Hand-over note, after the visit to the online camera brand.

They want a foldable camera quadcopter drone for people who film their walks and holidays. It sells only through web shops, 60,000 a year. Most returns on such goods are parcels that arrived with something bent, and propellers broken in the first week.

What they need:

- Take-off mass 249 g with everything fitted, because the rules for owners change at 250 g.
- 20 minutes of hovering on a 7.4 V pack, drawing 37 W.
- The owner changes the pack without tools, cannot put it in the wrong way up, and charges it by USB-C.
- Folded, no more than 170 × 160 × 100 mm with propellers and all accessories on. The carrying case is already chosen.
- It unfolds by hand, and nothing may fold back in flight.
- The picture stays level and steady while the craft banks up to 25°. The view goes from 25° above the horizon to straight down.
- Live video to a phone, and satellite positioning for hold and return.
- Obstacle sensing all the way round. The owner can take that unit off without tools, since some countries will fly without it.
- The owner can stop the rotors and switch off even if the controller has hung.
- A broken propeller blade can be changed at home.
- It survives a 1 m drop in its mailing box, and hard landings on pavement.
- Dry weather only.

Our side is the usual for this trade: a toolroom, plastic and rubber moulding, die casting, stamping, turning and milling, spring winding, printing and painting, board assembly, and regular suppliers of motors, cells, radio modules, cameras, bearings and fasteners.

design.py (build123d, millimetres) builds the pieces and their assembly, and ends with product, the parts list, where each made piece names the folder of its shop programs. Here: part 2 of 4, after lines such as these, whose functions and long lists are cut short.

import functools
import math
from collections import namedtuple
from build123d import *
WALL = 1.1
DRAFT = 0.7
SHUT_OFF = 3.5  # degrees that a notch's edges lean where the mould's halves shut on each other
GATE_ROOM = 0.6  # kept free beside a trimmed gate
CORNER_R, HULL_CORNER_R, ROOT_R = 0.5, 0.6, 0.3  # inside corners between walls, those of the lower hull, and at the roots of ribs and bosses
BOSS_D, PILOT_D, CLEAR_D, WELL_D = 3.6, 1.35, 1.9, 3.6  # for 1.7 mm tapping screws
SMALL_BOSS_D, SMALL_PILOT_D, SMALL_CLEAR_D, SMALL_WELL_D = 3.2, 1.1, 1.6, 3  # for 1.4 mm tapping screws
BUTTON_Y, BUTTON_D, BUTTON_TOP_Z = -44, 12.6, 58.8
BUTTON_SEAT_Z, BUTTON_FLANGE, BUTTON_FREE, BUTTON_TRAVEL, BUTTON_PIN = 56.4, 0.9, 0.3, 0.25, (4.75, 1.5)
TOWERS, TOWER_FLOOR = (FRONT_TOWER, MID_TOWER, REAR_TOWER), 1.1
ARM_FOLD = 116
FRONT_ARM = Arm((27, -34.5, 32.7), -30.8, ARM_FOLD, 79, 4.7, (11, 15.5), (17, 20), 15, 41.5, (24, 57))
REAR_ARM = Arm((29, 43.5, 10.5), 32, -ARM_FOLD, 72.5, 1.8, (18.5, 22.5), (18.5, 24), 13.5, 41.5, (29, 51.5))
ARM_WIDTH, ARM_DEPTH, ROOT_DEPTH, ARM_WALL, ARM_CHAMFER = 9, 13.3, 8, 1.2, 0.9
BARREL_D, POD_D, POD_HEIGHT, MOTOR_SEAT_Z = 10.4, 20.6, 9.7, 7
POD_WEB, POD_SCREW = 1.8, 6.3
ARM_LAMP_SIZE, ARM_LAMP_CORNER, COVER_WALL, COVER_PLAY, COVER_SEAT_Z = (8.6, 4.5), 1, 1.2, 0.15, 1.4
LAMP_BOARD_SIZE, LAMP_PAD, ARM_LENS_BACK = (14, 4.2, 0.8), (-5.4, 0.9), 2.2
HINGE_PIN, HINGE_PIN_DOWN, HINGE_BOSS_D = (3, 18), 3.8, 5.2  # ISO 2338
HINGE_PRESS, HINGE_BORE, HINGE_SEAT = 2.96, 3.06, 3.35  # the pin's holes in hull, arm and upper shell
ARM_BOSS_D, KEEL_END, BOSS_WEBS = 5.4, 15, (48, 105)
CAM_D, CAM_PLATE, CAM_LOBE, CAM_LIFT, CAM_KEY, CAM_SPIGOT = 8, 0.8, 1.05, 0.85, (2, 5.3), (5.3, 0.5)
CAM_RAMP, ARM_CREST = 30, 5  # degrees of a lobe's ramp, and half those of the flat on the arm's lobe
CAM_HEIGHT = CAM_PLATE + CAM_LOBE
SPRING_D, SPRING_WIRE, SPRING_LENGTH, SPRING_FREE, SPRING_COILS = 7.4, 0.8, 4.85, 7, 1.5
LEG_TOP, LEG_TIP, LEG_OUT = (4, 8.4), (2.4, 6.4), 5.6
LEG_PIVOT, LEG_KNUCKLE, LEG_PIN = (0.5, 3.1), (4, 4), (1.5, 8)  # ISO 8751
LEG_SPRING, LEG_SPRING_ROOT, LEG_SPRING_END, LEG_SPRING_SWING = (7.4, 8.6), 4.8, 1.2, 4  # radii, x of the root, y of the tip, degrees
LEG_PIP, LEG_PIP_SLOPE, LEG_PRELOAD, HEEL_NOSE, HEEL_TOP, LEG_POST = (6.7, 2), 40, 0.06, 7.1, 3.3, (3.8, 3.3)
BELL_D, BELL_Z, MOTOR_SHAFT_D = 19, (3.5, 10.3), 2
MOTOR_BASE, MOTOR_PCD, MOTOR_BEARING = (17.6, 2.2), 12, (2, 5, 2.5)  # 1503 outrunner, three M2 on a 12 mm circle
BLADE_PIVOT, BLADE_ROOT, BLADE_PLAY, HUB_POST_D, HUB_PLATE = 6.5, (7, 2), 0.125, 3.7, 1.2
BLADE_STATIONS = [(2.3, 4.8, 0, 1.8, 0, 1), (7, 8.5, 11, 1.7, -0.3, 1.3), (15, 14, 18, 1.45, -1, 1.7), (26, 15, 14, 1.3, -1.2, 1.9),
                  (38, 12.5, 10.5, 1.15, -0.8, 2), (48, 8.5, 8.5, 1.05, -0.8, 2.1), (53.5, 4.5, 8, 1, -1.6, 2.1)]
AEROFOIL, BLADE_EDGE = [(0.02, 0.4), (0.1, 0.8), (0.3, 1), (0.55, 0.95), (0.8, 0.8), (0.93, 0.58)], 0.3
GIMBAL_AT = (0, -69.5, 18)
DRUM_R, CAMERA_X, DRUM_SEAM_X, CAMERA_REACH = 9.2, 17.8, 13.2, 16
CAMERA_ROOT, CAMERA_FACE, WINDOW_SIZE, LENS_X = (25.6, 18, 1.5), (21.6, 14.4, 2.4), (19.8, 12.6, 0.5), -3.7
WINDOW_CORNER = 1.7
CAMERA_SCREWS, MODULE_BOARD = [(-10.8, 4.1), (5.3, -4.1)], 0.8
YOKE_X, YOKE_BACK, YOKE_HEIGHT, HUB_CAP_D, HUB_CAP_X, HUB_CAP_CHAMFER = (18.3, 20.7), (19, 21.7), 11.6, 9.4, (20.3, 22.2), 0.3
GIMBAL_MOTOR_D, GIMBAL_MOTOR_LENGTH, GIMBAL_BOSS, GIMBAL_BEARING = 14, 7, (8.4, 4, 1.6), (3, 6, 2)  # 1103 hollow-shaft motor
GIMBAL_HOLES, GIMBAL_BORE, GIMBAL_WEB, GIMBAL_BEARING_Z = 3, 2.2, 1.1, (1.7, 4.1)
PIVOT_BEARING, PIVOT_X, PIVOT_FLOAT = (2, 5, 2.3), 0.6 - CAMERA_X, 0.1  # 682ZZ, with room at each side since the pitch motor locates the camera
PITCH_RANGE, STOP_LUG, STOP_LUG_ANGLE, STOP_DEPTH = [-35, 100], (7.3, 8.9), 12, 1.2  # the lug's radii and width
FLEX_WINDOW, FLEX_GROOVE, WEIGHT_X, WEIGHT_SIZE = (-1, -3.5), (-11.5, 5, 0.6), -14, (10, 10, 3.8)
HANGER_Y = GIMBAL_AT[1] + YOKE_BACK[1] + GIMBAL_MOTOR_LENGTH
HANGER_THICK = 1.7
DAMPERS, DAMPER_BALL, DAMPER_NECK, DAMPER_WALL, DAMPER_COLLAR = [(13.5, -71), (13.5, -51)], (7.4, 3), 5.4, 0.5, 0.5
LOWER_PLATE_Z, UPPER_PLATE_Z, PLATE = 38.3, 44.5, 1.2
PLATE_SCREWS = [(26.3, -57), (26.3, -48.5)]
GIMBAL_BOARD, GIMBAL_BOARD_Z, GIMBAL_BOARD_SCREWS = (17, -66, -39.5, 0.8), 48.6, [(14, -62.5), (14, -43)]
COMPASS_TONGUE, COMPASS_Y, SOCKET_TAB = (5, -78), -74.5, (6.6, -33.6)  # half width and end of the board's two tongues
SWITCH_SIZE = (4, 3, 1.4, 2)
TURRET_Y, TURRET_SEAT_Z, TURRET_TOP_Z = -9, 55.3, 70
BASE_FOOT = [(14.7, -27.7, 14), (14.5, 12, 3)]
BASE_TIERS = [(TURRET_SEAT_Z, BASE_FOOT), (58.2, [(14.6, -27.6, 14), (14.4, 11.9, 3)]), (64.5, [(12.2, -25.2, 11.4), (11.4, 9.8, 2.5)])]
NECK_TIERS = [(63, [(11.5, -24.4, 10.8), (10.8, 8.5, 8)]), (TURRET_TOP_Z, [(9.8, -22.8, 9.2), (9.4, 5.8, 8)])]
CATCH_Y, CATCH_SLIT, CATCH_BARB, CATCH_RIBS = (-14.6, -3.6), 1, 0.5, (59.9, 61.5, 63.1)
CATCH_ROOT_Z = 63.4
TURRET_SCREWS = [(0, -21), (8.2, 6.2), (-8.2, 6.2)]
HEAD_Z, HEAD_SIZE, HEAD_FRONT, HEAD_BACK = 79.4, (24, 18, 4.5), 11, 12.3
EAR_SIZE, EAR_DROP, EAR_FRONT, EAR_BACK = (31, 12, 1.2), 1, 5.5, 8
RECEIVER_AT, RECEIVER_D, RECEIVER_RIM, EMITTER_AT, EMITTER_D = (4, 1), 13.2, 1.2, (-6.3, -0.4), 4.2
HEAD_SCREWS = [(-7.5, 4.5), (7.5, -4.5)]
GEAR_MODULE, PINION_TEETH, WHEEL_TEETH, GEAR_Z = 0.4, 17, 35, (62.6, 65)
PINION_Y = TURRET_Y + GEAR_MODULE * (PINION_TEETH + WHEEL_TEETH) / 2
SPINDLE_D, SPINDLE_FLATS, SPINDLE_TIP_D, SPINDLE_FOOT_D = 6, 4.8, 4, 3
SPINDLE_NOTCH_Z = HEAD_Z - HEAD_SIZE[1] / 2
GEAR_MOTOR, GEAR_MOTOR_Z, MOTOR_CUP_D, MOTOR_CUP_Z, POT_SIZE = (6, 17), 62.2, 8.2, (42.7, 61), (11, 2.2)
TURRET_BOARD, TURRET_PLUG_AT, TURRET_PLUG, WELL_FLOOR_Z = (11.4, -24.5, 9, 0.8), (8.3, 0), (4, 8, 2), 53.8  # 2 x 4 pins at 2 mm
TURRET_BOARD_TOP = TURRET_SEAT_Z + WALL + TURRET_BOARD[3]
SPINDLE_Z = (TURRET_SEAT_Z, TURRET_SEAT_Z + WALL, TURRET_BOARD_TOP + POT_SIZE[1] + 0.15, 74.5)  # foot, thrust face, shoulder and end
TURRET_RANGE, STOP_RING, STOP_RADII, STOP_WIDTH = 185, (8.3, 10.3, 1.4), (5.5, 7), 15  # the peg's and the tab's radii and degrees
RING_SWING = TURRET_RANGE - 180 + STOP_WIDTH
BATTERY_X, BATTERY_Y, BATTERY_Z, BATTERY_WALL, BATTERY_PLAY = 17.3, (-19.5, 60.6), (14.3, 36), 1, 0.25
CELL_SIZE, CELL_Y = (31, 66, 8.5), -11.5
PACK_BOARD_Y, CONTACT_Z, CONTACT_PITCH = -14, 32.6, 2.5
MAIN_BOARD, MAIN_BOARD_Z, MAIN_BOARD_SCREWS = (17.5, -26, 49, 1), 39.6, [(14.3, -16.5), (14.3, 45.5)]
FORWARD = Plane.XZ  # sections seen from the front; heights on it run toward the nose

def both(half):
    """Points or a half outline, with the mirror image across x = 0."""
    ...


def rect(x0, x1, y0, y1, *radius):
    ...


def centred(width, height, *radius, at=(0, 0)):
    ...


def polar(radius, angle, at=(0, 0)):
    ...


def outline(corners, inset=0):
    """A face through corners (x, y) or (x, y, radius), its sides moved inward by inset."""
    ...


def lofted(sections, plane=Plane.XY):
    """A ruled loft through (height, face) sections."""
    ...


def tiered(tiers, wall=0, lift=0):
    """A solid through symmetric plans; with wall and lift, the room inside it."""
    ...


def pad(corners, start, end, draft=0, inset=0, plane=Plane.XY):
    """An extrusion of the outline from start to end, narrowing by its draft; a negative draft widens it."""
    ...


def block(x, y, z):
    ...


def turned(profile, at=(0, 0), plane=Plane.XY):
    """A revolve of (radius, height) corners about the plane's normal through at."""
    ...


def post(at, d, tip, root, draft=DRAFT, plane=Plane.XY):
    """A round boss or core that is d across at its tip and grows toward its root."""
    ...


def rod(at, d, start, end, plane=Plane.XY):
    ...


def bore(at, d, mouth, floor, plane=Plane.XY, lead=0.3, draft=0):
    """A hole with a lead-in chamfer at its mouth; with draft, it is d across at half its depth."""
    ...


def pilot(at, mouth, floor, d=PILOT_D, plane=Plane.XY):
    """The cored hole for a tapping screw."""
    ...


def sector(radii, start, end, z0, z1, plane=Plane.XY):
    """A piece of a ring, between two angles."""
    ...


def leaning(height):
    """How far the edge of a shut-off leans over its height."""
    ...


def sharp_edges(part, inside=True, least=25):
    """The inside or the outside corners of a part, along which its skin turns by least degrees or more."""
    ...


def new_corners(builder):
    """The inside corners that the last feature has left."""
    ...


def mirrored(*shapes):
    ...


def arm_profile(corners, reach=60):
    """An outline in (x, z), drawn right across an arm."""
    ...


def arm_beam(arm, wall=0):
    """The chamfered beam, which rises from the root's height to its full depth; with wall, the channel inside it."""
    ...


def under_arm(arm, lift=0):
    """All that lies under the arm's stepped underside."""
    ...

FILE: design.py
def arm_room(arm, wall=ARM_WALL):
    """The channel, the barrel's room and the room under the motor's seat."""
    motor, radius, web = (arm.length, 0), POD_D / 2, MOTOR_SEAT_Z - POD_WEB * wall / ARM_WALL
    with BuildPart() as room:
        add(arm_beam(arm, wall))
        add(turned([(0, 0), (radius + wall - 0.3, -3), (radius + wall - 0.1, POD_HEIGHT - 0.6 * wall), (radius + 2.6 + wall, ARM_DEPTH + 0.5), (0, ARM_DEPTH + 0.5)], motor), mode=Mode.SUBTRACT)
        add(post(motor, POD_D - 2 * wall - 0.15, web, -2))
        add(pad(rect(arm.length - radius - 3, arm.length - radius + 3, -ARM_WIDTH / 2 + wall + 0.1, ARM_WIDTH / 2 - wall - 0.1), web, -2, -DRAFT))
        add(post((0, 0), BARREL_D - 2 * wall, arm.root + ROOT_DEPTH - 1.4 * wall, -2))
    return room.part


def lamp_pane(foot, play=0):
    """The outline of an arm lamp's window from its foot up; with play, of the lens in it."""
    width, height = ARM_LAMP_SIZE
    half = lambda z: width / 2 - play + leaning(height / 2 - z)
    return both([(half(foot), foot), (half(height - play), height - play, ARM_LAMP_CORNER)])


def arm_notches(arm):
    """The wires' ways out of the pod and out of the barrel, and the lamp's window."""
    pod, top, (width, height) = arm.length - POD_D / 2, arm.root + ROOT_DEPTH, ARM_LAMP_SIZE
    window = pad(lamp_pane(-1), 0, ARM_WIDTH, plane=FORWARD) & pad(centred(2 * width, 3.4, at=(0, -ARM_WIDTH / 2)), height + 1, -2, -SHUT_OFF)
    barrel = pad([(-1, 0), polar(9, 121), polar(12, 180), polar(9, -106)], top - 2, 0, -SHUT_OFF) - post((0, 0), ARM_BOSS_D + 0.6, top, -1)
    return [pad(rect(pod - 2, pod + 1.7, -1.8, 1.8), POD_HEIGHT - 0.8, -1, -SHUT_OFF), barrel, Pos(X=arm.lamp) * window]


def cover_screws(arm):
    """Two screws in the beam, and one in the pod, which takes the pull of the leg."""
    return *arm.screws, arm.length - POD_SCREW


def cam_lobes(crest, start, end):
    """Two opposite lobes with helical ramps; crest is half the angle of their flat tops."""
    wedge = lambda half: outline([polar(1, -half), polar(12, -half), polar(12, half), polar(1, half)])
    lobe = lofted([(start, wedge(crest + CAM_RAMP)), (end, wedge(crest))]) & rod((0, 0), CAM_D - 0.2, start, end)
    return [lobe, Rot(Z=180) * lobe]


def arm_shell(arm):
    """An arm that folds anticlockwise; its lamp looks to -y."""
    motor, radius, top = (arm.length, 0), POD_D / 2, arm.root + ROOT_DEPTH
    with BuildPart() as shell:
        add([arm_beam(arm), post((0, 0), BARREL_D - 0.2, top, arm.root - 1), post(motor, POD_D - 0.2, POD_HEIGHT, -1)])
        add(turned([(0, MOTOR_SEAT_Z), (radius - 1.1, MOTOR_SEAT_Z), (radius - 1.05, POD_HEIGHT), (radius - 0.2, POD_HEIGHT), (radius + 2.5, ARM_DEPTH + 0.5), (0, ARM_DEPTH + 0.5)], motor), mode=Mode.SUBTRACT)
        add(arm_room(arm), mode=Mode.SUBTRACT)
        # Pivot boss with the detent's lobes. A keel ties it to the beam's roof, and two webs to the barrel
        add([post((0, 0), ARM_BOSS_D, arm.root, top - 0.5), *cam_lobes(ARM_CREST, top, top + CAM_LOBE)])
        edge = arm.root + 0.4
        add(pad(rect(2, KEEL_END, -0.7, 0.7), edge, top - 1, -DRAFT) & arm_profile([(0, edge), (3.2, edge), (KEEL_END, top - 1.8), (0, top)]))
        add([Rot(Z=angle) * pad(rect(2, BARREL_D / 2 - 0.4, -0.6, 0.6), edge, top - 1, -DRAFT) for angle in BOSS_WEBS])
        # Screw bosses, ribs that the cover rests on, and in a front arm two posts that take the leg's load
        bosses = list(zip(cover_screws(arm), (ARM_DEPTH, ARM_DEPTH, MOTOR_SEAT_Z), (ARM_WALL + 0.2, ARM_WALL + 0.2, 0)))
        add([post((x, 0), BOSS_D - 0.2, COVER_SEAT_Z + COVER_WALL, roof - 0.5) for x, roof, _ in bosses])
        add([Pos(*motor) * Rot(Z=angle) * pad(rect(radius - 2.8, radius - 0.6, -0.5, 0.5), COVER_WALL, MOTOR_SEAT_Z - 0.5, -DRAFT) for angle in (-100, 100)])
        if arm is FRONT_ARM:
            add([post((arm.length + LEG_POST[0], side * LEG_POST[1]), 1.7, COVER_WALL, MOTOR_SEAT_Z - 0.5) for side in (1, -1)])
        add([pilot((x, 0), COVER_SEAT_Z + COVER_WALL, roof - skin) for x, roof, skin in bosses], mode=Mode.SUBTRACT)
        add(bore((0, 0), HINGE_BORE, arm.root, top + 2), mode=Mode.SUBTRACT)
        # Motor seat: a hole for the shaft's end and three for M2 screws
        add([rod(motor, 5.5, 0, 12), *(rod(polar(MOTOR_PCD / 2, angle, motor), 2.2, 0, 12) for angle in (0, 120, 240))], mode=Mode.SUBTRACT)
        add(arm_notches(arm), mode=Mode.SUBTRACT)
        # Tongue with a dome. A groove outlines it, and the roof is thicker under it, since a slot would weaken the root at its stop
        add(block((2, arm.tongue + 1), (-ARM_WIDTH / 2 + ARM_WALL - 0.2, ARM_WIDTH / 2 - ARM_WALL + 0.2), (top - 1.9, top - 0.7)))
        for land, depth in ((0, 0.15), (3.2, 0.5)):
            with BuildSketch(Plane.XY.offset(top)):
                SlotCenterPoint((0, 0), (arm.tongue - 2.2, 0), 4.4)
                if land:
                    SlotCenterPoint((0, 0), (arm.tongue - 2.2, 0), land, mode=Mode.SUBTRACT)
                Rectangle(BARREL_D + 1, 6, mode=Mode.SUBTRACT)
                split(bisect_by=Plane.YZ)
            extrude(amount=-depth, mode=Mode.SUBTRACT)
        add(turned([(0, top - 0.3), (1.2, top - 0.3), (1.2, top - 0.15), (0.6, top + 0.15, 1), (0, top + 0.15)], (arm.tongue - 2.2, 0)))
        add(under_arm(arm), mode=Mode.SUBTRACT)
    return shell.part


def make_front_left_arm():
    return arm_shell(FRONT_ARM)


def make_front_right_arm():
    return mirror(arm_shell(FRONT_ARM), Plane.XZ)


def make_rear_left_arm():
    return mirror(arm_shell(REAR_ARM), Plane.XZ)


def make_rear_right_arm():
    return arm_shell(REAR_ARM)


def arm_cover(arm):
    """Closes the channel and the pod from below."""
    half = ARM_WIDTH / 2 - ARM_WALL - COVER_PLAY
    with BuildPart() as cover:
        with BuildSketch(Plane.XY.offset(-1)):
            add(outline(rect(BARREL_D / 2, arm.length, -half, half)))
            with Locations((arm.length, 0)):
                Circle(POD_D / 2 - ARM_WALL - COVER_PLAY)
        extrude(amount=10)
        add(under_arm(arm, COVER_WALL), mode=Mode.INTERSECT)
        add(under_arm(arm), mode=Mode.SUBTRACT)
        add([rod((x, 0), WELL_D + 2.1, 0.5, COVER_SEAT_Z + COVER_WALL) for x in cover_screws(arm)])
        add([rod((x, 0), WELL_D - 0.1, -1, COVER_SEAT_Z) + rod((x, 0), CLEAR_D, 0, 4) for x in cover_screws(arm)], mode=Mode.SUBTRACT)
    return cover.part


def on_pip(x, sunk=0):
    """The point at x on the slope along which the leg's heel bears on its pip. The heel is sunk into it by the spring's preload."""
    return x, LEG_PIP[1] - sunk + (x - LEG_PIP[0]) * math.tan(math.radians(LEG_PIP_SLOPE))


def make_front_arm_cover():
    """Carries the leg's pivot, and along its rim a curved spring whose pip latches the leg down."""
    (x, z), half, (inner, outer), pod = LEG_PIVOT, LEG_KNUCKLE[1] / 2 + 0.1, LEG_SPRING, Pos(X=FRONT_ARM.length)
    with BuildPart() as cover:
        add(arm_cover(FRONT_ARM))
        lug = [(x - 2.1, 0.5), (x + 2.1, 0.5), (x + 1.7, z + 1.8, 1.5), (x - 1.7, z + 1.8, 1.5)]
        add(pod * pad(lug, -LEG_PIN[1] / 2, LEG_PIN[1] / 2, plane=FORWARD))
        add(pod * block((x - 3.7, 12), (-half, half), (-1, 6)), mode=Mode.SUBTRACT)
        add(pod * block((LEG_SPRING_ROOT, 12), (-12, 0), (-1, 6)), mode=Mode.SUBTRACT)
        add(pod * (turned(rect(inner, outer, 0.2, HEEL_TOP)) & block((0, 12), (-12, LEG_SPRING_END), (0, 6))))
        add(pod * block((LEG_SPRING_ROOT - 1.6, LEG_SPRING_ROOT), (-7, -4.5), (0.5, HEEL_TOP)))
        pip = [on_pip(inner + 0.1), LEG_PIP, (LEG_PIP[0], LEG_PIP[1] - 0.3), (inner + 0.1, 0.2)]
        add(pod * pad(pip, -LEG_SPRING_END, 0.6, plane=FORWARD))
        add(pod * rod((x, z), LEG_PIN[0], -6, 6, FORWARD), mode=Mode.SUBTRACT)
    return cover.part


def make_rear_arm_cover():
    return arm_cover(REAR_ARM)


def make_leg():
    """Its origin is on the motor's axis, level with the arm's underside. It folds inward under the arm."""
    x, z = LEG_PIVOT
    blade = lambda thick, wide: outline([(LEG_OUT + sx * thick / 2 * f, sy * wide / 2 * g, *r) for sx, sy, f, g, r in (
        (1, 0, 1, 0, ()), (1, 1, 0.86, 1, (0.7,)), (-1, 1, 0.94, 1, (0.5,)), (-1, 0, 1, 0, ()), (-1, -1, 0.94, 1, (0.5,)), (1, -1, 0.86, 1, (0.7,)))])
    with BuildPart() as leg:
        add(lofted([(0, blade(*LEG_TOP)), (-FRONT_ARM.hinge[2], blade(*LEG_TIP))]))
        with BuildSketch(FORWARD):
            with Locations((x, z)):
                Circle(LEG_KNUCKLE[0] / 2)
            inner = LEG_OUT - LEG_TOP[0] / 2
            throat = LEG_PIP[0] - 0.15  # the heel, whose nose snaps over the cover's pip
            add(outline([(x - 1.1, z - 1.6), (inner + 0.2, -0.5), (throat, -0.5), on_pip(throat, LEG_PRELOAD), on_pip(HEEL_NOSE, LEG_PRELOAD), (HEEL_NOSE, HEEL_TOP - 0.4),
                         (throat, HEEL_TOP), (x + 3, HEEL_TOP), (x + 1, z + 1.6)]))
            with Locations((x, z)):
                Circle(LEG_PIN[0] / 2, mode=Mode.SUBTRACT)
        extrude(amount=LEG_KNUCKLE[1] / 2, both=True)
    return leg.part


def make_arm_lens():
    """Its origin is on the arm's centre line, level with the underside."""
    width, height = ARM_LAMP_SIZE
    with BuildPart() as lens:
        add(pad(lamp_pane(0, 0.1), ARM_WIDTH / 2 - ARM_WALL - 0.05, ARM_WIDTH / 2 + 0.15, plane=FORWARD))
        add(pad(rect(-width / 2 - 1, width / 2 + 1, COVER_WALL + 0.05, height + 0.6), ARM_LENS_BACK, ARM_WIDTH / 2 - ARM_WALL - 0.03, plane=FORWARD))
        add(pad(lamp_pane(COVER_WALL + 0.05, 0.1), ARM_LENS_BACK, ARM_WIDTH / 2, plane=FORWARD))
    return lens.part


def make_hinge_cam():
    crest = ARM_FOLD / 2 - ARM_CREST - CAM_RAMP * CAM_LIFT / CAM_LOBE
    with BuildPart() as cam:
        add(rod((0, 0), CAM_D, CAM_LOBE, CAM_HEIGHT))
        add(cam_lobes(crest, CAM_LOBE, 0))
        add(mirrored(pad(rect(CAM_D / 2 - 1, CAM_KEY[1], -CAM_KEY[0] / 2, CAM_KEY[0] / 2, 0.4), 0, CAM_HEIGHT)))
        add(post((0, 0), CAM_SPIGOT[0], CAM_HEIGHT + CAM_SPIGOT[1], CAM_HEIGHT, 10))  # centres the spring
        add(bore((0, 0), HINGE_PIN[0] + 0.15, 0, 4), mode=Mode.SUBTRACT)
    return cam.part


def make_hinge_spring():
    with BuildPart() as spring:
        with BuildSketch():
            Circle(SPRING_D / 2)
            Circle(SPRING_D / 2 - SPRING_WIRE, mode=Mode.SUBTRACT)
        extrude(amount=SPRING_LENGTH)
    return spring.part


def blade_points(station):
    """Trailing edge, camber line and leading edge of a blade's section."""
    x, chord, pitch, _, sweep, height = station
    camber = 0.05 * chord * bool(pitch)
    along, up = Vector(0, *polar(1, pitch)), Vector(0, *polar(1, pitch + 90))
    middle = Vector(x, sweep, height)
    return middle - along * (chord / 2) - up * (camber / 2), middle + up * (camber / 2), middle + along * (chord / 2) - up * (camber / 2)


def blade_section(station):
    """A cambered aerofoil with a round nose and a thin trailing edge."""
    tail, middle, nose = blade_points(station)
    arch, up = middle - (tail + nose) / 2, Vector(0, *polar(1, station[2] + 90))
    rows = [(share, thick * station[3]) for share, thick in AEROFOIL] + [(1, BLADE_EDGE)]
    upper, lower = ([nose + (tail - nose) * share + arch * (4 * share * (1 - share)) + up * (side * thick / 2) for share, thick in rows] for side in (1, -1))
    steps = [0, *(math.sqrt(share) for share, _ in rows)]
    return Wire([Edge.make_spline([*upper[::-1], nose, *lower], parameters=[-step for step in steps[:0:-1]] + steps), Edge.make_line(lower[-1], upper[-1])])


def make_anticlockwise_blade():
    """Its origin is on its pivot, at the underside of the root."""
    with BuildPart() as blade:
        add(Solid.make_loft([blade_section(station) for station in BLADE_STATIONS]))
        Cylinder(BLADE_ROOT[0] / 2, BLADE_ROOT[1], align=(Align.CENTER, Align.CENTER, Align.MIN))
        Hole(HUB_POST_D / 2 + BLADE_PLAY, 5)
    return blade.part


def make_clockwise_blade():
    return mirror(make_anticlockwise_blade(), Plane.XZ)


def make_propeller_hub():
    """Its origin is on the bell's top. The screws clamp its posts, and the blades swing freely on them."""
    gap = BLADE_ROOT[1] + 2 * BLADE_PLAY
    with BuildPart() as hub:
        with BuildSketch(Plane.XY.offset(gap)):
            SlotCenterToCenter(2 * BLADE_PIVOT, 5.8)
            Circle(4)
        extrude(amount=HUB_PLATE)
        add(turned([(0, gap), (3, gap), (2.8, gap + HUB_PLATE + 0.9, 0.7), (0, gap + HUB_PLATE + 0.9)]))
        add([rod((0, 0), 4.2, 0, gap), *mirrored(rod((BLADE_PIVOT, 0), HUB_POST_D, 0, gap))])
        add([bore((0, 0), MOTOR_SHAFT_D + 0.05, 0, gap + 0.8, lead=0.2), *mirrored(rod((BLADE_PIVOT, 0), 1.8, -1, 6))], mode=Mode.SUBTRACT)
    return hub.part


# Gimbal and camera


def camera_drum(side, wall=0):
    """The half of the drum that lies ahead of (side 1) or behind (side -1) the pitch axis."""
    ends = pad(centred(2 * CAMERA_X, 30), -0.5 * side * bool(wall), side * 12, DRAFT, wall, FORWARD)
    return rod((0, 0), 2 * (DRUM_R - wall), -20, 20, Plane.YZ) & ends


def camera_snout(wall=0):
    root, face = outline(centred(*CAMERA_ROOT[:2], 1.5), wall), centred(*CAMERA_FACE)
    front = [(CAMERA_REACH - 1.5 * wall, outline(face, wall))] if wall else [(CAMERA_REACH - 0.4, outline(face, -0.05)), (CAMERA_REACH, outline(face, 0.35))]
    return lofted([(CAMERA_ROOT[2] * (1 - wall), root), *front], FORWARD)


def camera_room(side, wall=WALL):
    """The room for the camera module, between the pivot's bearing and the pitch motor."""
    room = camera_drum(side, wall) + camera_snout(wall) if side > 0 else camera_drum(side, wall)
    return room & pad(rect(-CAMERA_X + 3.4, YOKE_X[0] - GIMBAL_MOTOR_LENGTH - 1.3, -20, 20), -side, side * 20, DRAFT, plane=FORWARD)


def camera_seats():
    """Seats that both halves close round: the pitch motor's rotor with its flats, and the pivot's bearing."""
    face, (_, outside, width) = YOKE_X[0] - GIMBAL_MOTOR_LENGTH, PIVOT_BEARING
    return [bore((0, 0), GIMBAL_MOTOR_D + 0.08, CAMERA_X + 0.01, face, Plane.YZ),
            pad(centred(GIMBAL_BOSS[0] + 0.3, GIMBAL_BOSS[1] + 0.05), face - 2, face + 1, plane=Plane.YZ),
            rod((0, 0), outside, PIVOT_X - PIVOT_FLOAT, PIVOT_X + width + PIVOT_FLOAT, Plane.YZ), rod((0, 0), outside - 1, -20, -12, Plane.YZ)]


def drum_seams():
    return mirrored(turned([(DRUM_R - 0.25, DRUM_SEAM_X), (DRUM_R + 0.1, DRUM_SEAM_X + 0.35), (DRUM_R + 0.1, DRUM_SEAM_X - 0.35)], plane=Plane.YZ))


def make_camera_front():
    with BuildPart() as front:
        add([camera_drum(1), camera_snout()])
        add([camera_room(1), *camera_seats(), *drum_seams()], mode=Mode.SUBTRACT)
        add([post(at, SMALL_BOSS_D, MODULE_BOARD, CAMERA_REACH, plane=FORWARD) & (camera_snout(WALL / 2) + camera_drum(1, WALL / 2)) for at in CAMERA_SCREWS])
        add([pilot(at, MODULE_BOARD, MODULE_BOARD + 4, SMALL_PILOT_D, FORWARD) for at in CAMERA_SCREWS], mode=Mode.SUBTRACT)
        add(pad(centred(WINDOW_SIZE[0] + 0.2, WINDOW_SIZE[1] + 0.2, 1.8), CAMERA_REACH - WINDOW_SIZE[2] - 0.1, CAMERA_REACH + 1, plane=FORWARD), mode=Mode.SUBTRACT)
        add(rod((LENS_X, 0), 10.4, CAMERA_REACH - 3, CAMERA_REACH, FORWARD), mode=Mode.SUBTRACT)
    return front.part


def make_camera_back():
    with BuildPart() as back:
        add(camera_drum(-1))
        add([camera_room(-1), *camera_seats(), *drum_seams()], mode=Mode.SUBTRACT)
        add([post(at, SMALL_WELL_D + 2, 0, -12, plane=FORWARD) & camera_drum(-1, WALL / 2) for at in CAMERA_SCREWS])
        add([post(at, SMALL_WELL_D, -TOWER_FLOOR, -12, plane=FORWARD) + rod(at, SMALL_CLEAR_D, -2, 1, FORWARD) for at in CAMERA_SCREWS], mode=Mode.SUBTRACT)
        add(pad(centred(7.2, 3.6, 0.6, at=FLEX_WINDOW), -3, -12, -DRAFT, plane=FORWARD), mode=Mode.SUBTRACT)  # passes the flat cables' plugs
        # The yoke's lug runs in this recess, whose ends stop the pitch
        end = PITCH_RANGE[1] - 90 + STOP_LUG_ANGLE - PITCH_RANGE[0]
        add(sector((STOP_LUG[0] - 0.3, DRUM_R + 1), -95, end, -20, STOP_DEPTH - CAMERA_X, Plane.YZ), mode=Mode.SUBTRACT)
    return back.part


def make_camera_window():
    with BuildPart() as window:
        with BuildSketch():
            RectangleRounded(*WINDOW_SIZE[:2], WINDOW_CORNER)
        extrude(amount=WINDOW_SIZE[2])
    return window.part


def make_gimbal_yoke():
    (inner, outer), (front, back) = YOKE_X, YOKE_BACK
    with BuildPart() as yoke:
        add(pad(rect(-outer, outer, -12, back, 2), 0, DRUM_R + 1, DRAFT))
        add(pad(rect(-inner, inner, -20, front, 1.5), 0, DRUM_R + 2, -DRAFT), mode=Mode.SUBTRACT)
        cheeks = turned([(0, -outer), (DRUM_R - 1, -outer), (DRUM_R, 1 - outer), (DRUM_R, outer - 1), (DRUM_R - 1, outer), (0, outer)], plane=Plane.YZ)
        bars = pad(both([(outer - 0.7, YOKE_HEIGHT / 2), (outer + 0.3, YOKE_HEIGHT / 2 - 1), (outer + 0.3, -1)]), 0, -30, plane=FORWARD)
        add(cheeks + bars + rod((0, 0), GIMBAL_MOTOR_D + 3.4, -front + 1, -30, FORWARD), mode=Mode.INTERSECT)
        mirror(about=Plane.XY)
        # The roll motor's shroud, the pocket for its boss, and holes for its screws
        add(post((0, 0), GIMBAL_MOTOR_D + 3, -back - 5.5, -back + 0.5, 0, FORWARD))
        add(post((0, 0), GIMBAL_MOTOR_D + 0.8, -back, -back - 6, plane=FORWARD), mode=Mode.SUBTRACT)
        add(pad(centred(GIMBAL_BOSS[0] + 0.2, GIMBAL_BOSS[1] + 0.1), -front - GIMBAL_WEB, -back - 1, plane=FORWARD), mode=Mode.SUBTRACT)
        add(mirrored(rod((GIMBAL_HOLES, 0), SMALL_CLEAR_D, -15, -25, FORWARD)), mode=Mode.SUBTRACT)
        # The lug that stops the pitch, and the groove across the bar in which the flat cables are stuck
        add(sector(STOP_LUG, PITCH_RANGE[1] - 90, PITCH_RANGE[1] - 90 + STOP_LUG_ANGLE, -inner - 0.5, STOP_DEPTH - CAMERA_X - 0.3, Plane.YZ))
        x, width, depth = FLEX_GROOVE
        add(block((x - width / 2, x + width / 2), (front - 1, back + 1), (YOKE_HEIGHT / 2 - depth, 9)), mode=Mode.SUBTRACT)
        # Recesses for the caps; under them the pitch motor's screws on the left and the pivot pin on the right
        add(mirrored(rod((0, 0), HUB_CAP_D + 0.1, HUB_CAP_X[0], 25, Plane.YZ)), mode=Mode.SUBTRACT)
        add([rod((y, 0), 2.8, inner + GIMBAL_WEB, 25, Plane.YZ) + rod((y, 0), SMALL_CLEAR_D, 15, 25, Plane.YZ) for y in (GIMBAL_HOLES, -GIMBAL_HOLES)], mode=Mode.SUBTRACT)
        add(rod((0, 0), PIVOT_BEARING[0] + 0.04, -25, -15, Plane.YZ), mode=Mode.SUBTRACT)
    return yoke.part


def make_hub_cap():
    with BuildPart() as cap:
        Cylinder(HUB_CAP_D / 2, HUB_CAP_X[1] - HUB_CAP_X[0], align=(Align.CENTER, Align.CENTER, Align.MIN))
        chamfer(cap.edges().sort_by(Axis.Z)[-1], HUB_CAP_CHAMFER)
    return cap.part

def make_lower_damper_plate():
    """Hangs on the dampers and carries the roll motor."""
    (x, front), (_, rear) = DAMPERS
    top, axis, back = LOWER_PLATE_Z + PLATE, GIMBAL_AT[2], HANGER_Y + HANGER_THICK
    with BuildPart() as plate:
        add(pad(both([(6, front + 1, 4), (x + 4, front - 7, 3.6), (x + 4, front + 4, 3), (x - 2, (front + rear) / 2, 6), (x + 4, rear - 4, 3), (x + 4, rear + 4.5, 3.6), (8.5, back + 0.4, 1)]), LOWER_PLATE_Z, top))
        hanger = pad(rect(-7.3, 7.3, HANGER_Y - 0.5, back + 0.4), LOWER_PLATE_Z + 0.5, axis - 8, DRAFT)
        add(hanger & (block((-9, 9), (-50, -30), (axis, top)) + rod((0, axis), 13.8, 30, 50, FORWARD)))
        add(block((-9, 9), (-50, HANGER_Y), (0, axis + GIMBAL_MOTOR_D / 2 + 0.3)), mode=Mode.SUBTRACT)
        add(mirrored(pad([(HANGER_Y + 0.8, axis + 9.5), (HANGER_Y + 0.8, top - 0.5), (HANGER_Y - 5, top - 0.5), (HANGER_Y - 5, LOWER_PLATE_Z)], 5, 7, plane=Plane.YZ)
                     & pad(rect(5.5, 6.7, -60, -30), top, axis, 0.6)))
        add(rod((0, axis), 10, -HANGER_Y - GIMBAL_WEB, 30, FORWARD), mode=Mode.SUBTRACT)
        add(mirrored(rod((GIMBAL_HOLES, axis), SMALL_CLEAR_D, 30, 45, FORWARD)), mode=Mode.SUBTRACT)
        add([pad(centred(12, 16, 3, at=(0, -58)), 30, 45), *mirrored(*(rod(at, DAMPER_NECK, 36, 45) for at in DAMPERS))], mode=Mode.SUBTRACT)
    return plate.part


def make_upper_damper_plate():
    """Screwed to the hull's cheeks; carries the dampers and the gimbal board."""
    x, front = DAMPERS[0]
    (wide, ahead), (_, behind) = PLATE_SCREWS
    top, end = UPPER_PLATE_Z + PLATE, GIMBAL_BOARD_SCREWS[1][1] + 2.6
    with BuildPart() as plate:
        add(pad(both([(6, front + 1, 4), (x + 4, front - 7, 3.6), (x + 4.5, ahead - 3, 3), (wide + 2.6, ahead - 2.6, 2.4), (wide + 2.6, behind + 2.6, 2.4), (x + 4.5, behind + 3, 2), (x + 3.2, end, 2)]), UPPER_PLATE_Z, top))
        add(mirrored(*(post(at, SMALL_BOSS_D, GIMBAL_BOARD_Z, top - 0.5) for at in GIMBAL_BOARD_SCREWS)))
        add(post((0, BUTTON_Y), 2.4, GIMBAL_BOARD_Z, top - 0.5))
        add(mirrored(*(pilot(at, GIMBAL_BOARD_Z, UPPER_PLATE_Z - 1, SMALL_PILOT_D) for at in GIMBAL_BOARD_SCREWS), *(rod(at, CLEAR_D, 40, 50) for at in PLATE_SCREWS)), mode=Mode.SUBTRACT)
        add(mirrored(bore((BUTTON_PIN[0], BUTTON_Y), BUTTON_PIN[1] + 0.3, top, 40)), mode=Mode.SUBTRACT)
        add([pad(centred(16, 17, 3, at=(0, -57.5)), 40, 50), *mirrored(*(rod(at, DAMPER_NECK, 40, 50) for at in DAMPERS))], mode=Mode.SUBTRACT)
    return plate.part


def damper_profile(inset=0):
    """Half the section of the neck and the ball; with inset, of the room inside them."""
    neck, (d, height), top = DAMPER_NECK / 2, DAMPER_BALL, UPPER_PLATE_Z + PLATE - LOWER_PLATE_Z
    ball = outline(rect(0.5 - inset, d / 2, (top - height) / 2, (top + height) / 2, height / 2 - 0.05), inset)
    return ball + outline(rect(0, neck - 1.1 * inset, -PLATE, top + PLATE))


def make_damper():
    """A thin hollow ball of 40 Shore A, 0.6 N/mm: four carry the gimbal at 50 Hz, a third of the rotors' hovering speed. Its origin is on the lower plate's underside."""
    neck, top = DAMPER_NECK / 2, UPPER_PLATE_Z + PLATE - LOWER_PLATE_Z
    collars = [[(1, -PLATE), (neck, -PLATE), (neck + DAMPER_COLLAR, -0.4), (neck + DAMPER_COLLAR, 0), (1, 0)], rect(1, neck + DAMPER_COLLAR, PLATE, PLATE + DAMPER_WALL)]
    with BuildPart() as damper:
        with BuildSketch(Plane.XZ):
            add(damper_profile())
            add([outline(corners) for collar in collars for corners in (collar, [(r, top - z) for r, z in collar[::-1]])])
            add(damper_profile(DAMPER_WALL), mode=Mode.SUBTRACT)
        revolve(axis=Axis.Z)
    return damper.part


# Turret


@functools.cache
def turret_skin(wall=0):
    return tiered(BASE_TIERS, wall, -wall) + tiered(NECK_TIERS, wall, -wall)


def catch_slits():
    front, back = CATCH_Y
    return mirrored(*(pad(rect(10.6, 17, *ys), CATCH_ROOT_Z, 50, -0.6) for ys in ((front - CATCH_SLIT, front), (back, back + CATCH_SLIT))))


def make_turret_base():
    (front, back), x, seat = CATCH_Y, BASE_FOOT[0][0], TURRET_SEAT_Z
    with BuildPart() as base:
        add(turret_skin())
        add(turret_skin(WALL), mode=Mode.SUBTRACT)
        fillet(sharp_edges(base.part, least=45), ROOT_R)
        # The spindle's bearing, the floor's bosses, a post that keeps the pinion on its shaft, and two ribs for the stop ring
        bearing = GEAR_Z[1] + 1.7
        front_boss, *rear_bosses = (post(at, SMALL_BOSS_D, TURRET_BOARD_TOP, 72) for at in TURRET_SCREWS)
        inside = [post((0, TURRET_Y), SPINDLE_D + 3.4, bearing, 72), *rear_bosses, post((0, PINION_Y + 1.8), 1.3, GEAR_Z[1] + 0.4, 72)]
        stop = RING_SWING + STOP_WIDTH / 2 - 90
        inside += mirrored(Pos(Y=TURRET_Y) * sector((SPINDLE_D / 2 + 1, STOP_RADII[1] + 0.3), stop, stop + STOP_WIDTH, bearing, 72))
        add([feature & turret_skin(WALL / 2) for feature in inside])
        fillet(new_corners(base), ROOT_R)
        add([feature & turret_skin(WALL / 2) for feature in (front_boss, pad(rect(-0.5, 0.5, -29, TURRET_SCREWS[0][1]), TURRET_BOARD_TOP + 0.5, 72, -DRAFT))])
        add([bore((0, TURRET_Y), SPINDLE_D + 0.2, bearing, 72), *(pilot(at, TURRET_BOARD_TOP, TURRET_BOARD_TOP + 4, SMALL_PILOT_D) for at in TURRET_SCREWS)], mode=Mode.SUBTRACT)
        # A ribbed catch on each side, which hooks under the deck
        catch = seat - WALL - 0.05
        hook = [(x - WALL - 0.05, seat + 0.5), (x - 0.15, seat + 0.5), (x - 0.15, catch), (x + CATCH_BARB + 0.05, catch), (x + CATCH_BARB + 0.05, catch - 0.4), (x - 0.4, catch - 1.8), (x - WALL - 0.05, catch - 1.8)]
        add(mirrored(pad(hook, -front, -back, plane=FORWARD)))
        flank = lambda z: BASE_TIERS[1][1][0][0] - 0.1 - 0.44 * (z - BASE_TIERS[1][0])
        add(mirrored(*(pad([(flank(z) - 0.6, z), (flank(z) + 0.65, z), (flank(z) + 0.7, z - 1.5), (flank(z) + 0.1, z - 1.5)], -front - 0.5, -back + 0.5, plane=FORWARD) for z in CATCH_RIBS)))
        add(catch_slits(), mode=Mode.SUBTRACT)
    return base.part


def motor_cup(wall=0):
    """The cup that shuts in the gear motor, with a channel for its wires; with wall, the room inside it."""
    foot, motor = MOTOR_CUP_Z[0] + wall, (0, PINION_Y)
    if wall:
        seat = GEAR_MOTOR_Z - GEAR_MOTOR[1]
        return post(motor, GEAR_MOTOR[0] - 0.15, seat, GEAR_MOTOR_Z, 0.52) + pad(rect(-4, 1.6, PINION_Y - 0.6, PINION_Y + 0.6), foot, GEAR_MOTOR_Z, -0.55)
    return post(motor, MOTOR_CUP_D - 0.2, foot, TURRET_SEAT_Z, 0.55) + pad(rect(-5, 0, PINION_Y - 1.6, PINION_Y + 1.6), foot, TURRET_SEAT_Z, -0.55)


def make_turret_floor():
    """Holds the gear motor and the spindle's foot, and passes the plug."""
    seat, top = TURRET_SEAT_Z, TURRET_SEAT_Z + WALL
    with BuildPart() as floor:
        add(pad(both(BASE_FOOT), seat, top, inset=WALL + 0.2))
        add(mirrored(block((11.8, 16), (CATCH_Y[0] - 1, CATCH_Y[1] + 1), (50, 60))), mode=Mode.SUBTRACT)
        add(block((-16, 16), (BASE_FOOT[1][1] - WALL - GATE_ROOM, 16), (50, 60)), mode=Mode.SUBTRACT)
        add([motor_cup(), post((0, PINION_Y), MOTOR_CUP_D - 0.1, MOTOR_CUP_Z[1], top)])
        add([motor_cup(1), bore((0, TURRET_Y), SPINDLE_FOOT_D + 0.2, top, 50, lead=0.1)], mode=Mode.SUBTRACT)
        add([pad(centred(*TURRET_PLUG[:2], at=TURRET_PLUG_AT), 50, 60, inset=-0.2), *(rod(at, SMALL_CLEAR_D, 50, 60) for at in TURRET_SCREWS)], mode=Mode.SUBTRACT)
    return floor.part


def make_turret_stop_ring():
    """The wheel's peg takes its tab along until that meets a rib, so the turret stops after a little more than a full turn. Its origin is on its axis."""
    inside, outside, height = STOP_RING
    with BuildPart() as ring:
        Cylinder(outside / 2, height, align=(Align.CENTER, Align.CENTER, Align.MIN))
        Hole(inside / 2, 2 * height)
        for radius, top in ((outside / 2 - 0.3, height), (outside / 2, 2 * height + 0.3)):
            add(sector((radius, STOP_RADII[1]), -90 - STOP_WIDTH / 2, -90 + STOP_WIDTH / 2, 0, top))
    return ring.part


def gear_face(teeth, backlash=0.08):
    """Spur gear of 20 degrees, with a tooth on +x. Each flank is an arc through three points of its involute"""
    pitch = GEAR_MODULE * teeth / 2
    base, root, tip = pitch * math.cos(math.radians(20)), pitch - 1.25 * GEAR_MODULE, pitch + GEAR_MODULE
    involute = lambda r: math.degrees(math.tan(a := math.acos(min(base / r, 1))) - a)
    half = lambda r: 90 / teeth - math.degrees(backlash / 2 / pitch) + involute(pitch) - involute(r)
    edges = []
    for angle in (360 * k / teeth for k in range(teeth)):
        rising, falling = ([polar(r, angle + side * half(r)) for r in (root, pitch, tip)] for side in (-1, 1))
        edges += [Edge.make_three_point_arc(*rising), Edge.make_line(rising[2], falling[2]), Edge.make_three_point_arc(*falling[::-1]),
                  Edge.make_line(falling[0], polar(root, angle + 360 / teeth - half(root)))]
    return Face(Wire(edges))


def make_turret_spindle():
    """Hollow spindle with the gear wheel, the stop's peg and a window for the laser's flat cable. Its origin is on its axis, at the height of the floor."""
    (foot, thrust, shoulder, head), (low, high) = SPINDLE_Z, GEAR_Z
    with BuildPart() as spindle:
        with BuildSketch(Plane.XY.offset(low)):
            add(Rot(Z=90 + 180 / WHEEL_TEETH) * gear_face(WHEEL_TEETH))
        extrude(amount=high - low)
        add(turned([(0, foot), (SPINDLE_FOOT_D / 2 - 0.2, foot), (SPINDLE_FOOT_D / 2, foot + 0.2), (SPINDLE_FOOT_D / 2, thrust), (SPINDLE_TIP_D / 2, thrust), (SPINDLE_TIP_D / 2, shoulder),
                    (SPINDLE_D / 2 - 0.5, shoulder), (SPINDLE_D / 2 - 0.45, low + 1), (SPINDLE_D / 2 + 1, low + 1), (SPINDLE_D / 2 + 1, high + 1.5), (SPINDLE_D / 2, high + 1.5),
                    (SPINDLE_D / 2 - 0.08, head), (0, head)]))
        add(sector((STOP_RADII[0], GEAR_MODULE * (WHEEL_TEETH - 2.5) / 2), 90 - STOP_WIDTH / 2, 90 + STOP_WIDTH / 2, high, high + STOP_RING[2]))
        notch = block((SPINDLE_FLATS / 2, 6), (-5, 5), (SPINDLE_NOTCH_Z, SPINDLE_NOTCH_Z + WALL + 0.1))
        add([*mirrored(notch), block((SPINDLE_TIP_D / 2 - 0.4, 3), (-3, 3), (thrust, shoulder)), spindle_bore(), coil_window()], mode=Mode.SUBTRACT)
    return spindle.part


def spindle_bore():
    _, thrust, shoulder, head = SPINDLE_Z
    return turned([(0, thrust + 0.5), (0.68, thrust + 0.5), (0.72, shoulder), (1.4, shoulder + 1.1), (1.55, head), (0, head)])


def coil_window():
    return block((-30, 0), (-0.6, 0.6), (SPINDLE_Z[2], GEAR_Z[0] - 0.15))


def make_turret_pinion():
    with BuildPart() as pinion:
        with BuildSketch():
            add(Rot(Z=-90) * gear_face(PINION_TEETH))
            add(d_shape(1.96, 1.48), mode=Mode.SUBTRACT)
        extrude(amount=GEAR_Z[1] - GEAR_Z[0])
    return pinion.part


def d_shape(d, across):
    """A round shaft with one flat."""
    return Face(Wire.make_circle(d / 2)) & outline(rect(-d, across - d / 2, -d, d))


def head_skin(side, wall=0):
    """The front (side 1) or back (side -1) half of the turret's head; with wall, the room inside it. Its origin is the head's middle."""
    depth, start = HEAD_FRONT if side > 0 else HEAD_BACK, -0.5 * bool(wall)
    shape, ear = centred(*HEAD_SIZE), centred(*EAR_SIZE, at=(0, -EAR_DROP))
    box = [(start, shape, 0), (depth - 0.6 - (1.4 + 0.3 * side) * wall, shape, 0.25), (depth - (1.4 + 0.3 * side) * wall, shape, 0.8)]
    if side > 0:
        ears = [(start, ear, 0), (2.2 - 0.6 * wall, ear, 0.05), (EAR_FRONT - 1.2 * wall, centred(HEAD_SIZE[0] + 2, EAR_SIZE[1] - 0.3, EAR_SIZE[2], at=(0, -EAR_DROP)), 0)]
    else:
        ears = [(start, ear, 0), (EAR_BACK - 0.5 - wall, ear, 0.15), (EAR_BACK - wall, ear, 0.6)]
    halves = [lofted([(side * at, outline(corners, wall + inset)) for at, corners, inset in rows], FORWARD) for rows in (box, ears)]
    return halves[0] + halves[1]


def head_half(side):
    """A hollow half of the head. Its floor enters the spindle's notches, and a saddle steadies the spindle's end."""
    top = SPINDLE_Z[-1] - HEAD_Z
    with BuildPart() as half:
        add(head_skin(side))
        add(head_skin(side, WALL), mode=Mode.SUBTRACT)
        add(pad(rect(-4, 4, top - 1, top), 0, side * 14, -0.6, plane=FORWARD) & head_skin(side, WALL / 2))
        add(rod((0, 0), SPINDLE_D - 0.04, -12, top - 2) & block((-SPINDLE_FLATS / 2, SPINDLE_FLATS / 2), (-5, 5), (-12, 0)), mode=Mode.SUBTRACT)
        add(rod((0, 0), SPINDLE_D - 0.12, top - 2, top + 1), mode=Mode.SUBTRACT)
    return half.part


def make_turret_head_front():
    with BuildPart() as front:
        add(head_half(1))
        add([post(at, SMALL_BOSS_D, MODULE_BOARD, 14, plane=FORWARD) & head_skin(1, WALL / 2) for at in HEAD_SCREWS])
        add([pilot(at, MODULE_BOARD, MODULE_BOARD + 4, SMALL_PILOT_D, FORWARD) for at in HEAD_SCREWS], mode=Mode.SUBTRACT)
        add(rod(RECEIVER_AT, RECEIVER_D + 0.2, HEAD_FRONT - 0.6, 14, FORWARD), mode=Mode.SUBTRACT)
        add([rod(RECEIVER_AT, 9.4, 8.8, 14, FORWARD), bore(EMITTER_AT, EMITTER_D, HEAD_FRONT, 8.8, FORWARD, 0.2)], mode=Mode.SUBTRACT)
    return front.part


def make_turret_head_back():
    with BuildPart() as back:
        add(head_half(-1))
        add([post(at, SMALL_WELL_D + 1.9, 0, -14, plane=FORWARD) & head_skin(-1, WALL / 2) for at in HEAD_SCREWS])
        add([post(at, SMALL_WELL_D, -TOWER_FLOOR, -14, plane=FORWARD) + rod(at, SMALL_CLEAR_D, -2, 1, FORWARD) for at in HEAD_SCREWS], mode=Mode.SUBTRACT)
    return back.part


def make_turret_lens():
    with BuildPart() as lens:
        with BuildSketch(Plane.XZ):
            add(outline([(0, 0), (RECEIVER_D / 2, 0), (RECEIVER_D / 2, RECEIVER_RIM), (6.1, RECEIVER_RIM), (4.4, 1), (4.2, 1.4), (3.4, 1.4), (3.2, 1.1), (1.6, 1.8, 5), (0, 1.8)]))
        revolve(axis=Axis.Z)
    return lens.part


# Circuit boards, as bare boards


def bare_board(corners, thickness, holes):
    """holes gives the places for each diameter."""
    with BuildPart() as board:
        with BuildSketch():
            add(outline(corners))
            for d, places in holes.items():
                with Locations(*places):
                    Circle(d / 2, mode=Mode.SUBTRACT)
        extrude(amount=thickness)
    return board.part


def make_flight_board():
    half, front, back, thickness = MAIN_BOARD
    return bare_board(rect(-half, half, front, back, 2), thickness, {SMALL_CLEAR_D: both(MAIN_BOARD_SCREWS)})


def make_gimbal_board():
    half, front, back, thickness = GIMBAL_BOARD
    plan = both([(*COMPASS_TONGUE, 2), (COMPASS_TONGUE[0], front, 1), (half, front, 2), (half, back, 2), (SOCKET_TAB[0], back, 1), (*SOCKET_TAB, 1)])
    return bare_board(plan, thickness, {SMALL_CLEAR_D: both(GIMBAL_BOARD_SCREWS), CLEAR_D: both([(BUTTON_PIN[0], BUTTON_Y)])})


def make_lamp_board():
    return bare_board(centred(*LAMP_BOARD_SIZE[:2], 0.6), LAMP_BOARD_SIZE[2], {})


def make_turret_board():
    """Its fork passes the gear motor's cup."""
    (half, front, back, thickness), fork = TURRET_BOARD, MOTOR_CUP_D / 2 + 0.5
    plan = both([(half, front, 10), (half, back, 1), (fork, back, 0.6), (fork, PINION_Y - fork + 0.2, 2.5)])
    return bare_board(plan, thickness, {SMALL_CLEAR_D: TURRET_SCREWS, SPINDLE_TIP_D + 0.5: [(0, TURRET_Y)]})


# Bought parts, drawn simply


def pan_screw(d, length, head_d, head_height, point=0.3):
    with BuildPart() as screw:
        with BuildSketch(Plane.XZ):
            add(outline([(0, -length), (max(d / 2 - point, 0.15), -length), (d / 2, point * 1.6 - length), (d / 2, 0), (head_d / 2, 0), (head_d / 2, head_height, 0.45 * head_height), (0, head_height)]))
        revolve(axis=Axis.Z)
        with BuildSketch(Plane.XY.offset(head_height)):
            Rectangle(0.55 * head_d, 0.13 * head_d)
            Rectangle(0.13 * head_d, 0.55 * head_d)
        extrude(amount=-0.55 * head_height, mode=Mode.SUBTRACT)
    return screw.part


def make_tapping_screw(d, length):
    return pan_screw(d, length, 1.9 * d, 0.83 * d, 0.4 * d)


def make_dowel(d, length):
    with BuildPart() as dowel:
        Cylinder(d / 2, length, align=(Align.CENTER, Align.CENTER, Align.MIN))
        chamfer(dowel.edges().filter_by(GeomType.CIRCLE), d / 10)
    return dowel.part


def make_spring_pin(d, length):
    with BuildPart() as pin:
        add(make_dowel(d, length))
        Hole(0.37 * d, 2 * length)
    return pin.part


def make_ring(inside, outside, width):
    """A ball bearing or one of its rings, without the balls"""
    with BuildPart() as ring:
        Cylinder(outside / 2, width, align=(Align.CENTER, Align.CENTER, Align.MIN))
        Hole(inside / 2, 2 * width)
    return ring.part


def toothed_stator(hub, outside, z0, z1):
    """Nine T-shaped teeth on a hub, given as its inside and outside diameter."""
    with BuildPart() as stator:
        with BuildSketch(Plane.XY.offset(z0)):
            Circle(outside / 2)
            Circle(outside / 2 - 0.5, mode=Mode.SUBTRACT)
            with PolarLocations(outside / 2, 9, 20):
                Rectangle(2, 0.9, mode=Mode.SUBTRACT)
            with PolarLocations((hub[1] + outside) / 4 - 0.3, 9):
                Rectangle((outside - hub[1]) / 2, 1.1)
            Circle(hub[1] / 2)
            Circle(hub[0] / 2, mode=Mode.SUBTRACT)
        extrude(amount=z1 - z0)
    return stator.part


def make_motor_base():
    """The motor's origin is on its mounting face."""
    (d, height), (_, seat, width) = MOTOR_BASE, MOTOR_BEARING
    with BuildPart() as base:
        add(turned([(seat / 2, 0), (d / 2, 0), (d / 2, height), (3.6, height), (3.6, 4.3), (3.1, 4.3), (3.1, 8), (seat / 2, 8), (seat / 2, 8 - width), (2.1, 8 - width), (2.1, width), (seat / 2, width)]))
        with Locations((0, 0, height)):
            with PolarLocations(MOTOR_PCD / 2, 3):
                Hole(1, height)
            with PolarLocations(MOTOR_PCD / 2 + 0.2, 2, 60, 480):
                Hole(1.7, height)
        add(block((-10, -4.5), (-1.7, 1.7), (-1, 3)), mode=Mode.SUBTRACT)
    return base.part


def make_motor_stator():
    return toothed_stator((6.2, 8), 15, 4.3, 7.3)


def make_motor_winding():
    with BuildPart() as winding:
        coil = pad(centred(2.7, 4.8, 0.9, at=(0, 5.8)), 4.2, 6.8, plane=Plane.YZ) - block((4, 7), (-0.55, 0.55), (4.3, 7.3))
        add([Rot(Z=40 * k) * coil for k in range(9)])
        add(turned([(4.1, 3.2), (4.7, 3.2), (4.7, 3.7), (4.1, 3.7)]))
    return winding.part


def make_motor_bell():
    """Bell with its shaft and the shaft's clip, in one"""
    (low, top), radius, shaft = BELL_Z, BELL_D / 2, MOTOR_SHAFT_D / 2
    with BuildPart() as bell:
        add(turned([(0, -0.8), (shaft, -0.8), (shaft, -0.5), (1.6, -0.5), (1.6, -0.1), (shaft, -0.1), (shaft, 8.1), (1.5, 8.1), (1.5, top - 1.6), (radius - 0.6, top - 1.6), (radius - 0.6, low), (radius, low),
                    (radius, top - 0.5), (radius - 0.5, top), (shaft, top), (shaft, top + 2.2), (shaft - 0.2, top + 2.4), (0, top + 2.4)]))
        with Locations((0, 0, top)):
            with PolarLocations(BLADE_PIVOT, 2):
                Hole(0.8, 1.7)
        with BuildSketch(Plane.XY.offset(top)):  # cooling windows
            for start in (38, 98, 218, 278):
                with Locations(Rot(Z=start)):
                    SlotArc(Edge.make_circle(6.2, start_angle=10, end_angle=34), 2.8)
        extrude(amount=-1.7, mode=Mode.SUBTRACT)
    return bell.part


def make_motor_magnets():
    with BuildPart() as magnets:
        with BuildSketch(Plane.XY.offset(BELL_Z[0] + 0.3)):
            Circle(BELL_D / 2 - 0.6)
            Circle(7.7, mode=Mode.SUBTRACT)
            with PolarLocations(7.7, 12):
                Rectangle(1.8, 0.7, mode=Mode.SUBTRACT)
        extrude(amount=4)
    return magnets.part


def make_gimbal_stator():
    """Base with the angle sensor, bearing tube and wound stator; its origin is on its mounting face."""
    seat, width, (lower, upper) = GIMBAL_BEARING[1] / 2, GIMBAL_BEARING[2], GIMBAL_BEARING_Z
    with BuildPart() as stator:
        add(turned([(1.7, 0), (6.8, 0), (6.8, 1.8), (seat + 0.5, 1.8), (seat + 0.5, upper + width), (seat, upper + width), (seat, lower), (1.7, lower)]))
        add(toothed_stator((2 * seat + 0.4, 2 * seat + 1.6), 11.2, 2.7, 5))
        add(mirrored(rod((GIMBAL_HOLES, 0), 1.4, 0, 1.9)), mode=Mode.SUBTRACT)
    return stator.part


def make_gimbal_rotor():
    """Magnet can on a hollow shaft, with a flatted boss."""
    radius, face, (boss, flats, high), shaft = GIMBAL_MOTOR_D / 2, GIMBAL_MOTOR_LENGTH, GIMBAL_BOSS, GIMBAL_BEARING[0] / 2
    with BuildPart() as rotor:
        add(turned([(0, 0.4), (shaft, 0.4), (shaft, face - 0.8), (5.8, face - 0.8), (5.8, 2), (radius, 2), (radius, face - 0.3), (radius - 0.3, face), (0, face)]))
        add(rod((0, 0), boss, face, face + high) & block((-9, 9), (-flats / 2, flats / 2), (0, 12)))
        add([rod((0, 0), GIMBAL_BORE, 0, 12), *mirrored(rod((GIMBAL_HOLES, 0), 1.4, face - 0.7, 12))], mode=Mode.SUBTRACT)
    return rotor.part


def make_camera_module():
    """Image sensor and inertial sensor on one board, with an M7 lens. It looks along z, and its origin is on the board's back."""
    front = CAMERA_REACH - 0.9
    with BuildPart() as module:
        add(pad(rect(-9.7, 11.9, -6.6, 6.6, 1), 0, MODULE_BOARD))
        add(pad(centred(8.4, 8.4), MODULE_BOARD, 5))
        add(turned([(0, 5), (3.5, 5), (3.5, front - 3), (4.9, front - 2.4), (4.9, front), (4.2, front), (2.6, front - 0.9), (1.4, front - 0.3, 3), (0, front - 0.3)]))
        add([pad(centred(3, 3, at=(8.2, 3)), 0, -0.9), pad(centred(6, 2.6, at=(2.7, -3.5)), 0, -1.2)])
        add([rod((x - LENS_X, y), SMALL_CLEAR_D, -1, 2) for x, y in CAMERA_SCREWS], mode=Mode.SUBTRACT)
    return module.part


def make_laser_module():
    """Emitter and receiver on one board; in the head's coordinates."""
    with BuildPart() as module:
        add(pad(centred(20, 14, 2.6), 0, MODULE_BOARD, plane=FORWARD))
        add(pad(rect(-4.6, 4.6, -9, -4.5), -1, 2, plane=FORWARD), mode=Mode.SUBTRACT)
        add(turned([(0, 0.5), (4.3, 0.5), (4.3, HEAD_FRONT - 1), (3.4, HEAD_FRONT - 1), (1.2, HEAD_FRONT - 2.5), (0, HEAD_FRONT - 2.5)], RECEIVER_AT, FORWARD))
        add([rod(EMITTER_AT, EMITTER_D - 0.3, 0.5, HEAD_FRONT - 0.4, FORWARD), pad(centred(6, 3, at=(0, 2)), 0, -2.6, plane=FORWARD)])
        add([rod(at, SMALL_CLEAR_D, -1, 2, FORWARD) for at in HEAD_SCREWS], mode=Mode.SUBTRACT)
    return module.part


def make_gear_motor():
    """Its origin is on its front face."""
    d, length = GEAR_MOTOR
    with BuildPart() as motor:
        add(turned([(0, -length), (d / 2 - 0.2, -length), (d / 2 - 0.1, -7), (d / 2, -7), (d / 2, 0), (1.05, 0), (1.05, -2), (0, -2)]))
    return motor.part


def make_gear_motor_shaft():
    with BuildPart() as shaft:
        add(rod((0, 0), 2, -1.9, GEAR_Z[0] - GEAR_MOTOR_Z))
        extrude(d_shape(2, 1.5), amount=GEAR_Z[1] - GEAR_MOTOR_Z + 0.2)
    return shaft.part


def make_potentiometer():
    size, height = POT_SIZE
    with BuildPart() as body:
        add(pad(centred(size, size, 2), -height, 0))
        Hole(3, 2 * height)
    return body.part


def make_potentiometer_rotor():
    with BuildPart() as rotor:
        with BuildSketch(Plane.XY.offset(-0.1)):
            Circle(2.95)
            add(d_shape(SPINDLE_TIP_D - 0.08, SPINDLE_TIP_D - 0.48), mode=Mode.SUBTRACT)
        extrude(amount=0.2 - POT_SIZE[1])
    return rotor.part


def plug_places():
    x, y = TURRET_PLUG_AT
    return [(x + across, y + along) for along in (3, 1, -1, -3) for across in (-1, 1)]


def plug_pins(size, start, end):
    return [pad(centred(size, size, at=at), start, end) for at in plug_places()]


def make_turret_plug():
    """Pin header under the turret board, without its solder tails."""
    under = TURRET_SEAT_Z + WALL
    with BuildPart() as plug:
        add(pad(centred(*TURRET_PLUG[:2], at=TURRET_PLUG_AT), under - TURRET_PLUG[2], under))
        add(plug_pins(0.5, under - TURRET_PLUG[2] - 3.6, under))
    return plug.part


def make_turret_socket():
    """Raised socket on the flight board, which reaches up through the well's floor; without its solder tails."""
    top = TURRET_SEAT_Z + WALL - TURRET_PLUG[2] - 0.2
    with BuildPart() as socket:
        add(pad(centred(*TURRET_PLUG[:2], at=TURRET_PLUG_AT), MAIN_BOARD_TOP, top))
        add(plug_pins(0.5, top - 4, top) + plug_pins(1.2, top - 0.5, top), mode=Mode.SUBTRACT)
    return socket.part


def make_switch():
    length, width, height, _ = SWITCH_SIZE
    with BuildPart() as switch:
        add(pad(centred(length, width), 0, height))
        add(rod((0, 0), 1.9, height - 0.5 - BUTTON_TRAVEL, height), mode=Mode.SUBTRACT)
    return switch.part


def make_switch_plunger():
    return rod((0, 0), 1.8, SWITCH_SIZE[2] - 0.5, SWITCH_SIZE[3])


def make_led():
    with BuildPart() as led:
        add(turned([(0, 0), (1.9, 0), (1.9, 1), (1.5, 1), (1.5, 5.16, 1.45), (0, 5.16)]))
        add(mirrored(block((1, 1.5), (-0.25, 0.25), (-4, 0))))
    return led.part


def make_cell():
    with BuildPart() as cell:
        add(pad(rect(-CELL_SIZE[0] / 2, CELL_SIZE[0] / 2, 0, CELL_SIZE[2], 2), 0, -CELL_SIZE[1], plane=FORWARD))
    return cell.part


def make_pack_board():
    """Protection and USB-C charging board with the blade socket."""
    front, floor, rim = PACK_BOARD_Y, BATTERY_Z[0] + BATTERY_WALL, BATTERY_Z[1] - BATTERY_WALL
    with BuildPart() as board:
        add(pad(rect(-15.9, 15.9, floor, rim - 0.1, 0.8), -front, -front - 1, plane=FORWARD))
        add(block((-6, 6), (BATTERY_Y[0], front), (CONTACT_Z - 2.2, CONTACT_Z + 2.2)))
        add(pad(centred(3.2, 9, 1.2, at=(front - 1.6, rim - 5)), 10, BATTERY_X - 0.1, plane=Plane.YZ))
        add(pad(centred(2.5, 8.3, 1, at=(front - 1.6, rim - 5)), 11, BATTERY_X, plane=Plane.YZ), mode=Mode.SUBTRACT)
        add([block((x - 2.5, x + 2.5), (front - 1.5, front), (20, 24)) for x in (-7, 0, 7)])
        slot = [(0.8, BATTERY_Y[0]), (0.32, BATTERY_Y[0] + 0.9), (0.32, front - 0.5)]  # with a funnel
        add([Pos(X=x) * pad(both(slot), CONTACT_Z - 1.6, CONTACT_Z + 1.6) for x in blade_places()], mode=Mode.SUBTRACT)
    return board.part


def blade_places():
    return [CONTACT_PITCH * (k - 1.5) for k in range(4)]
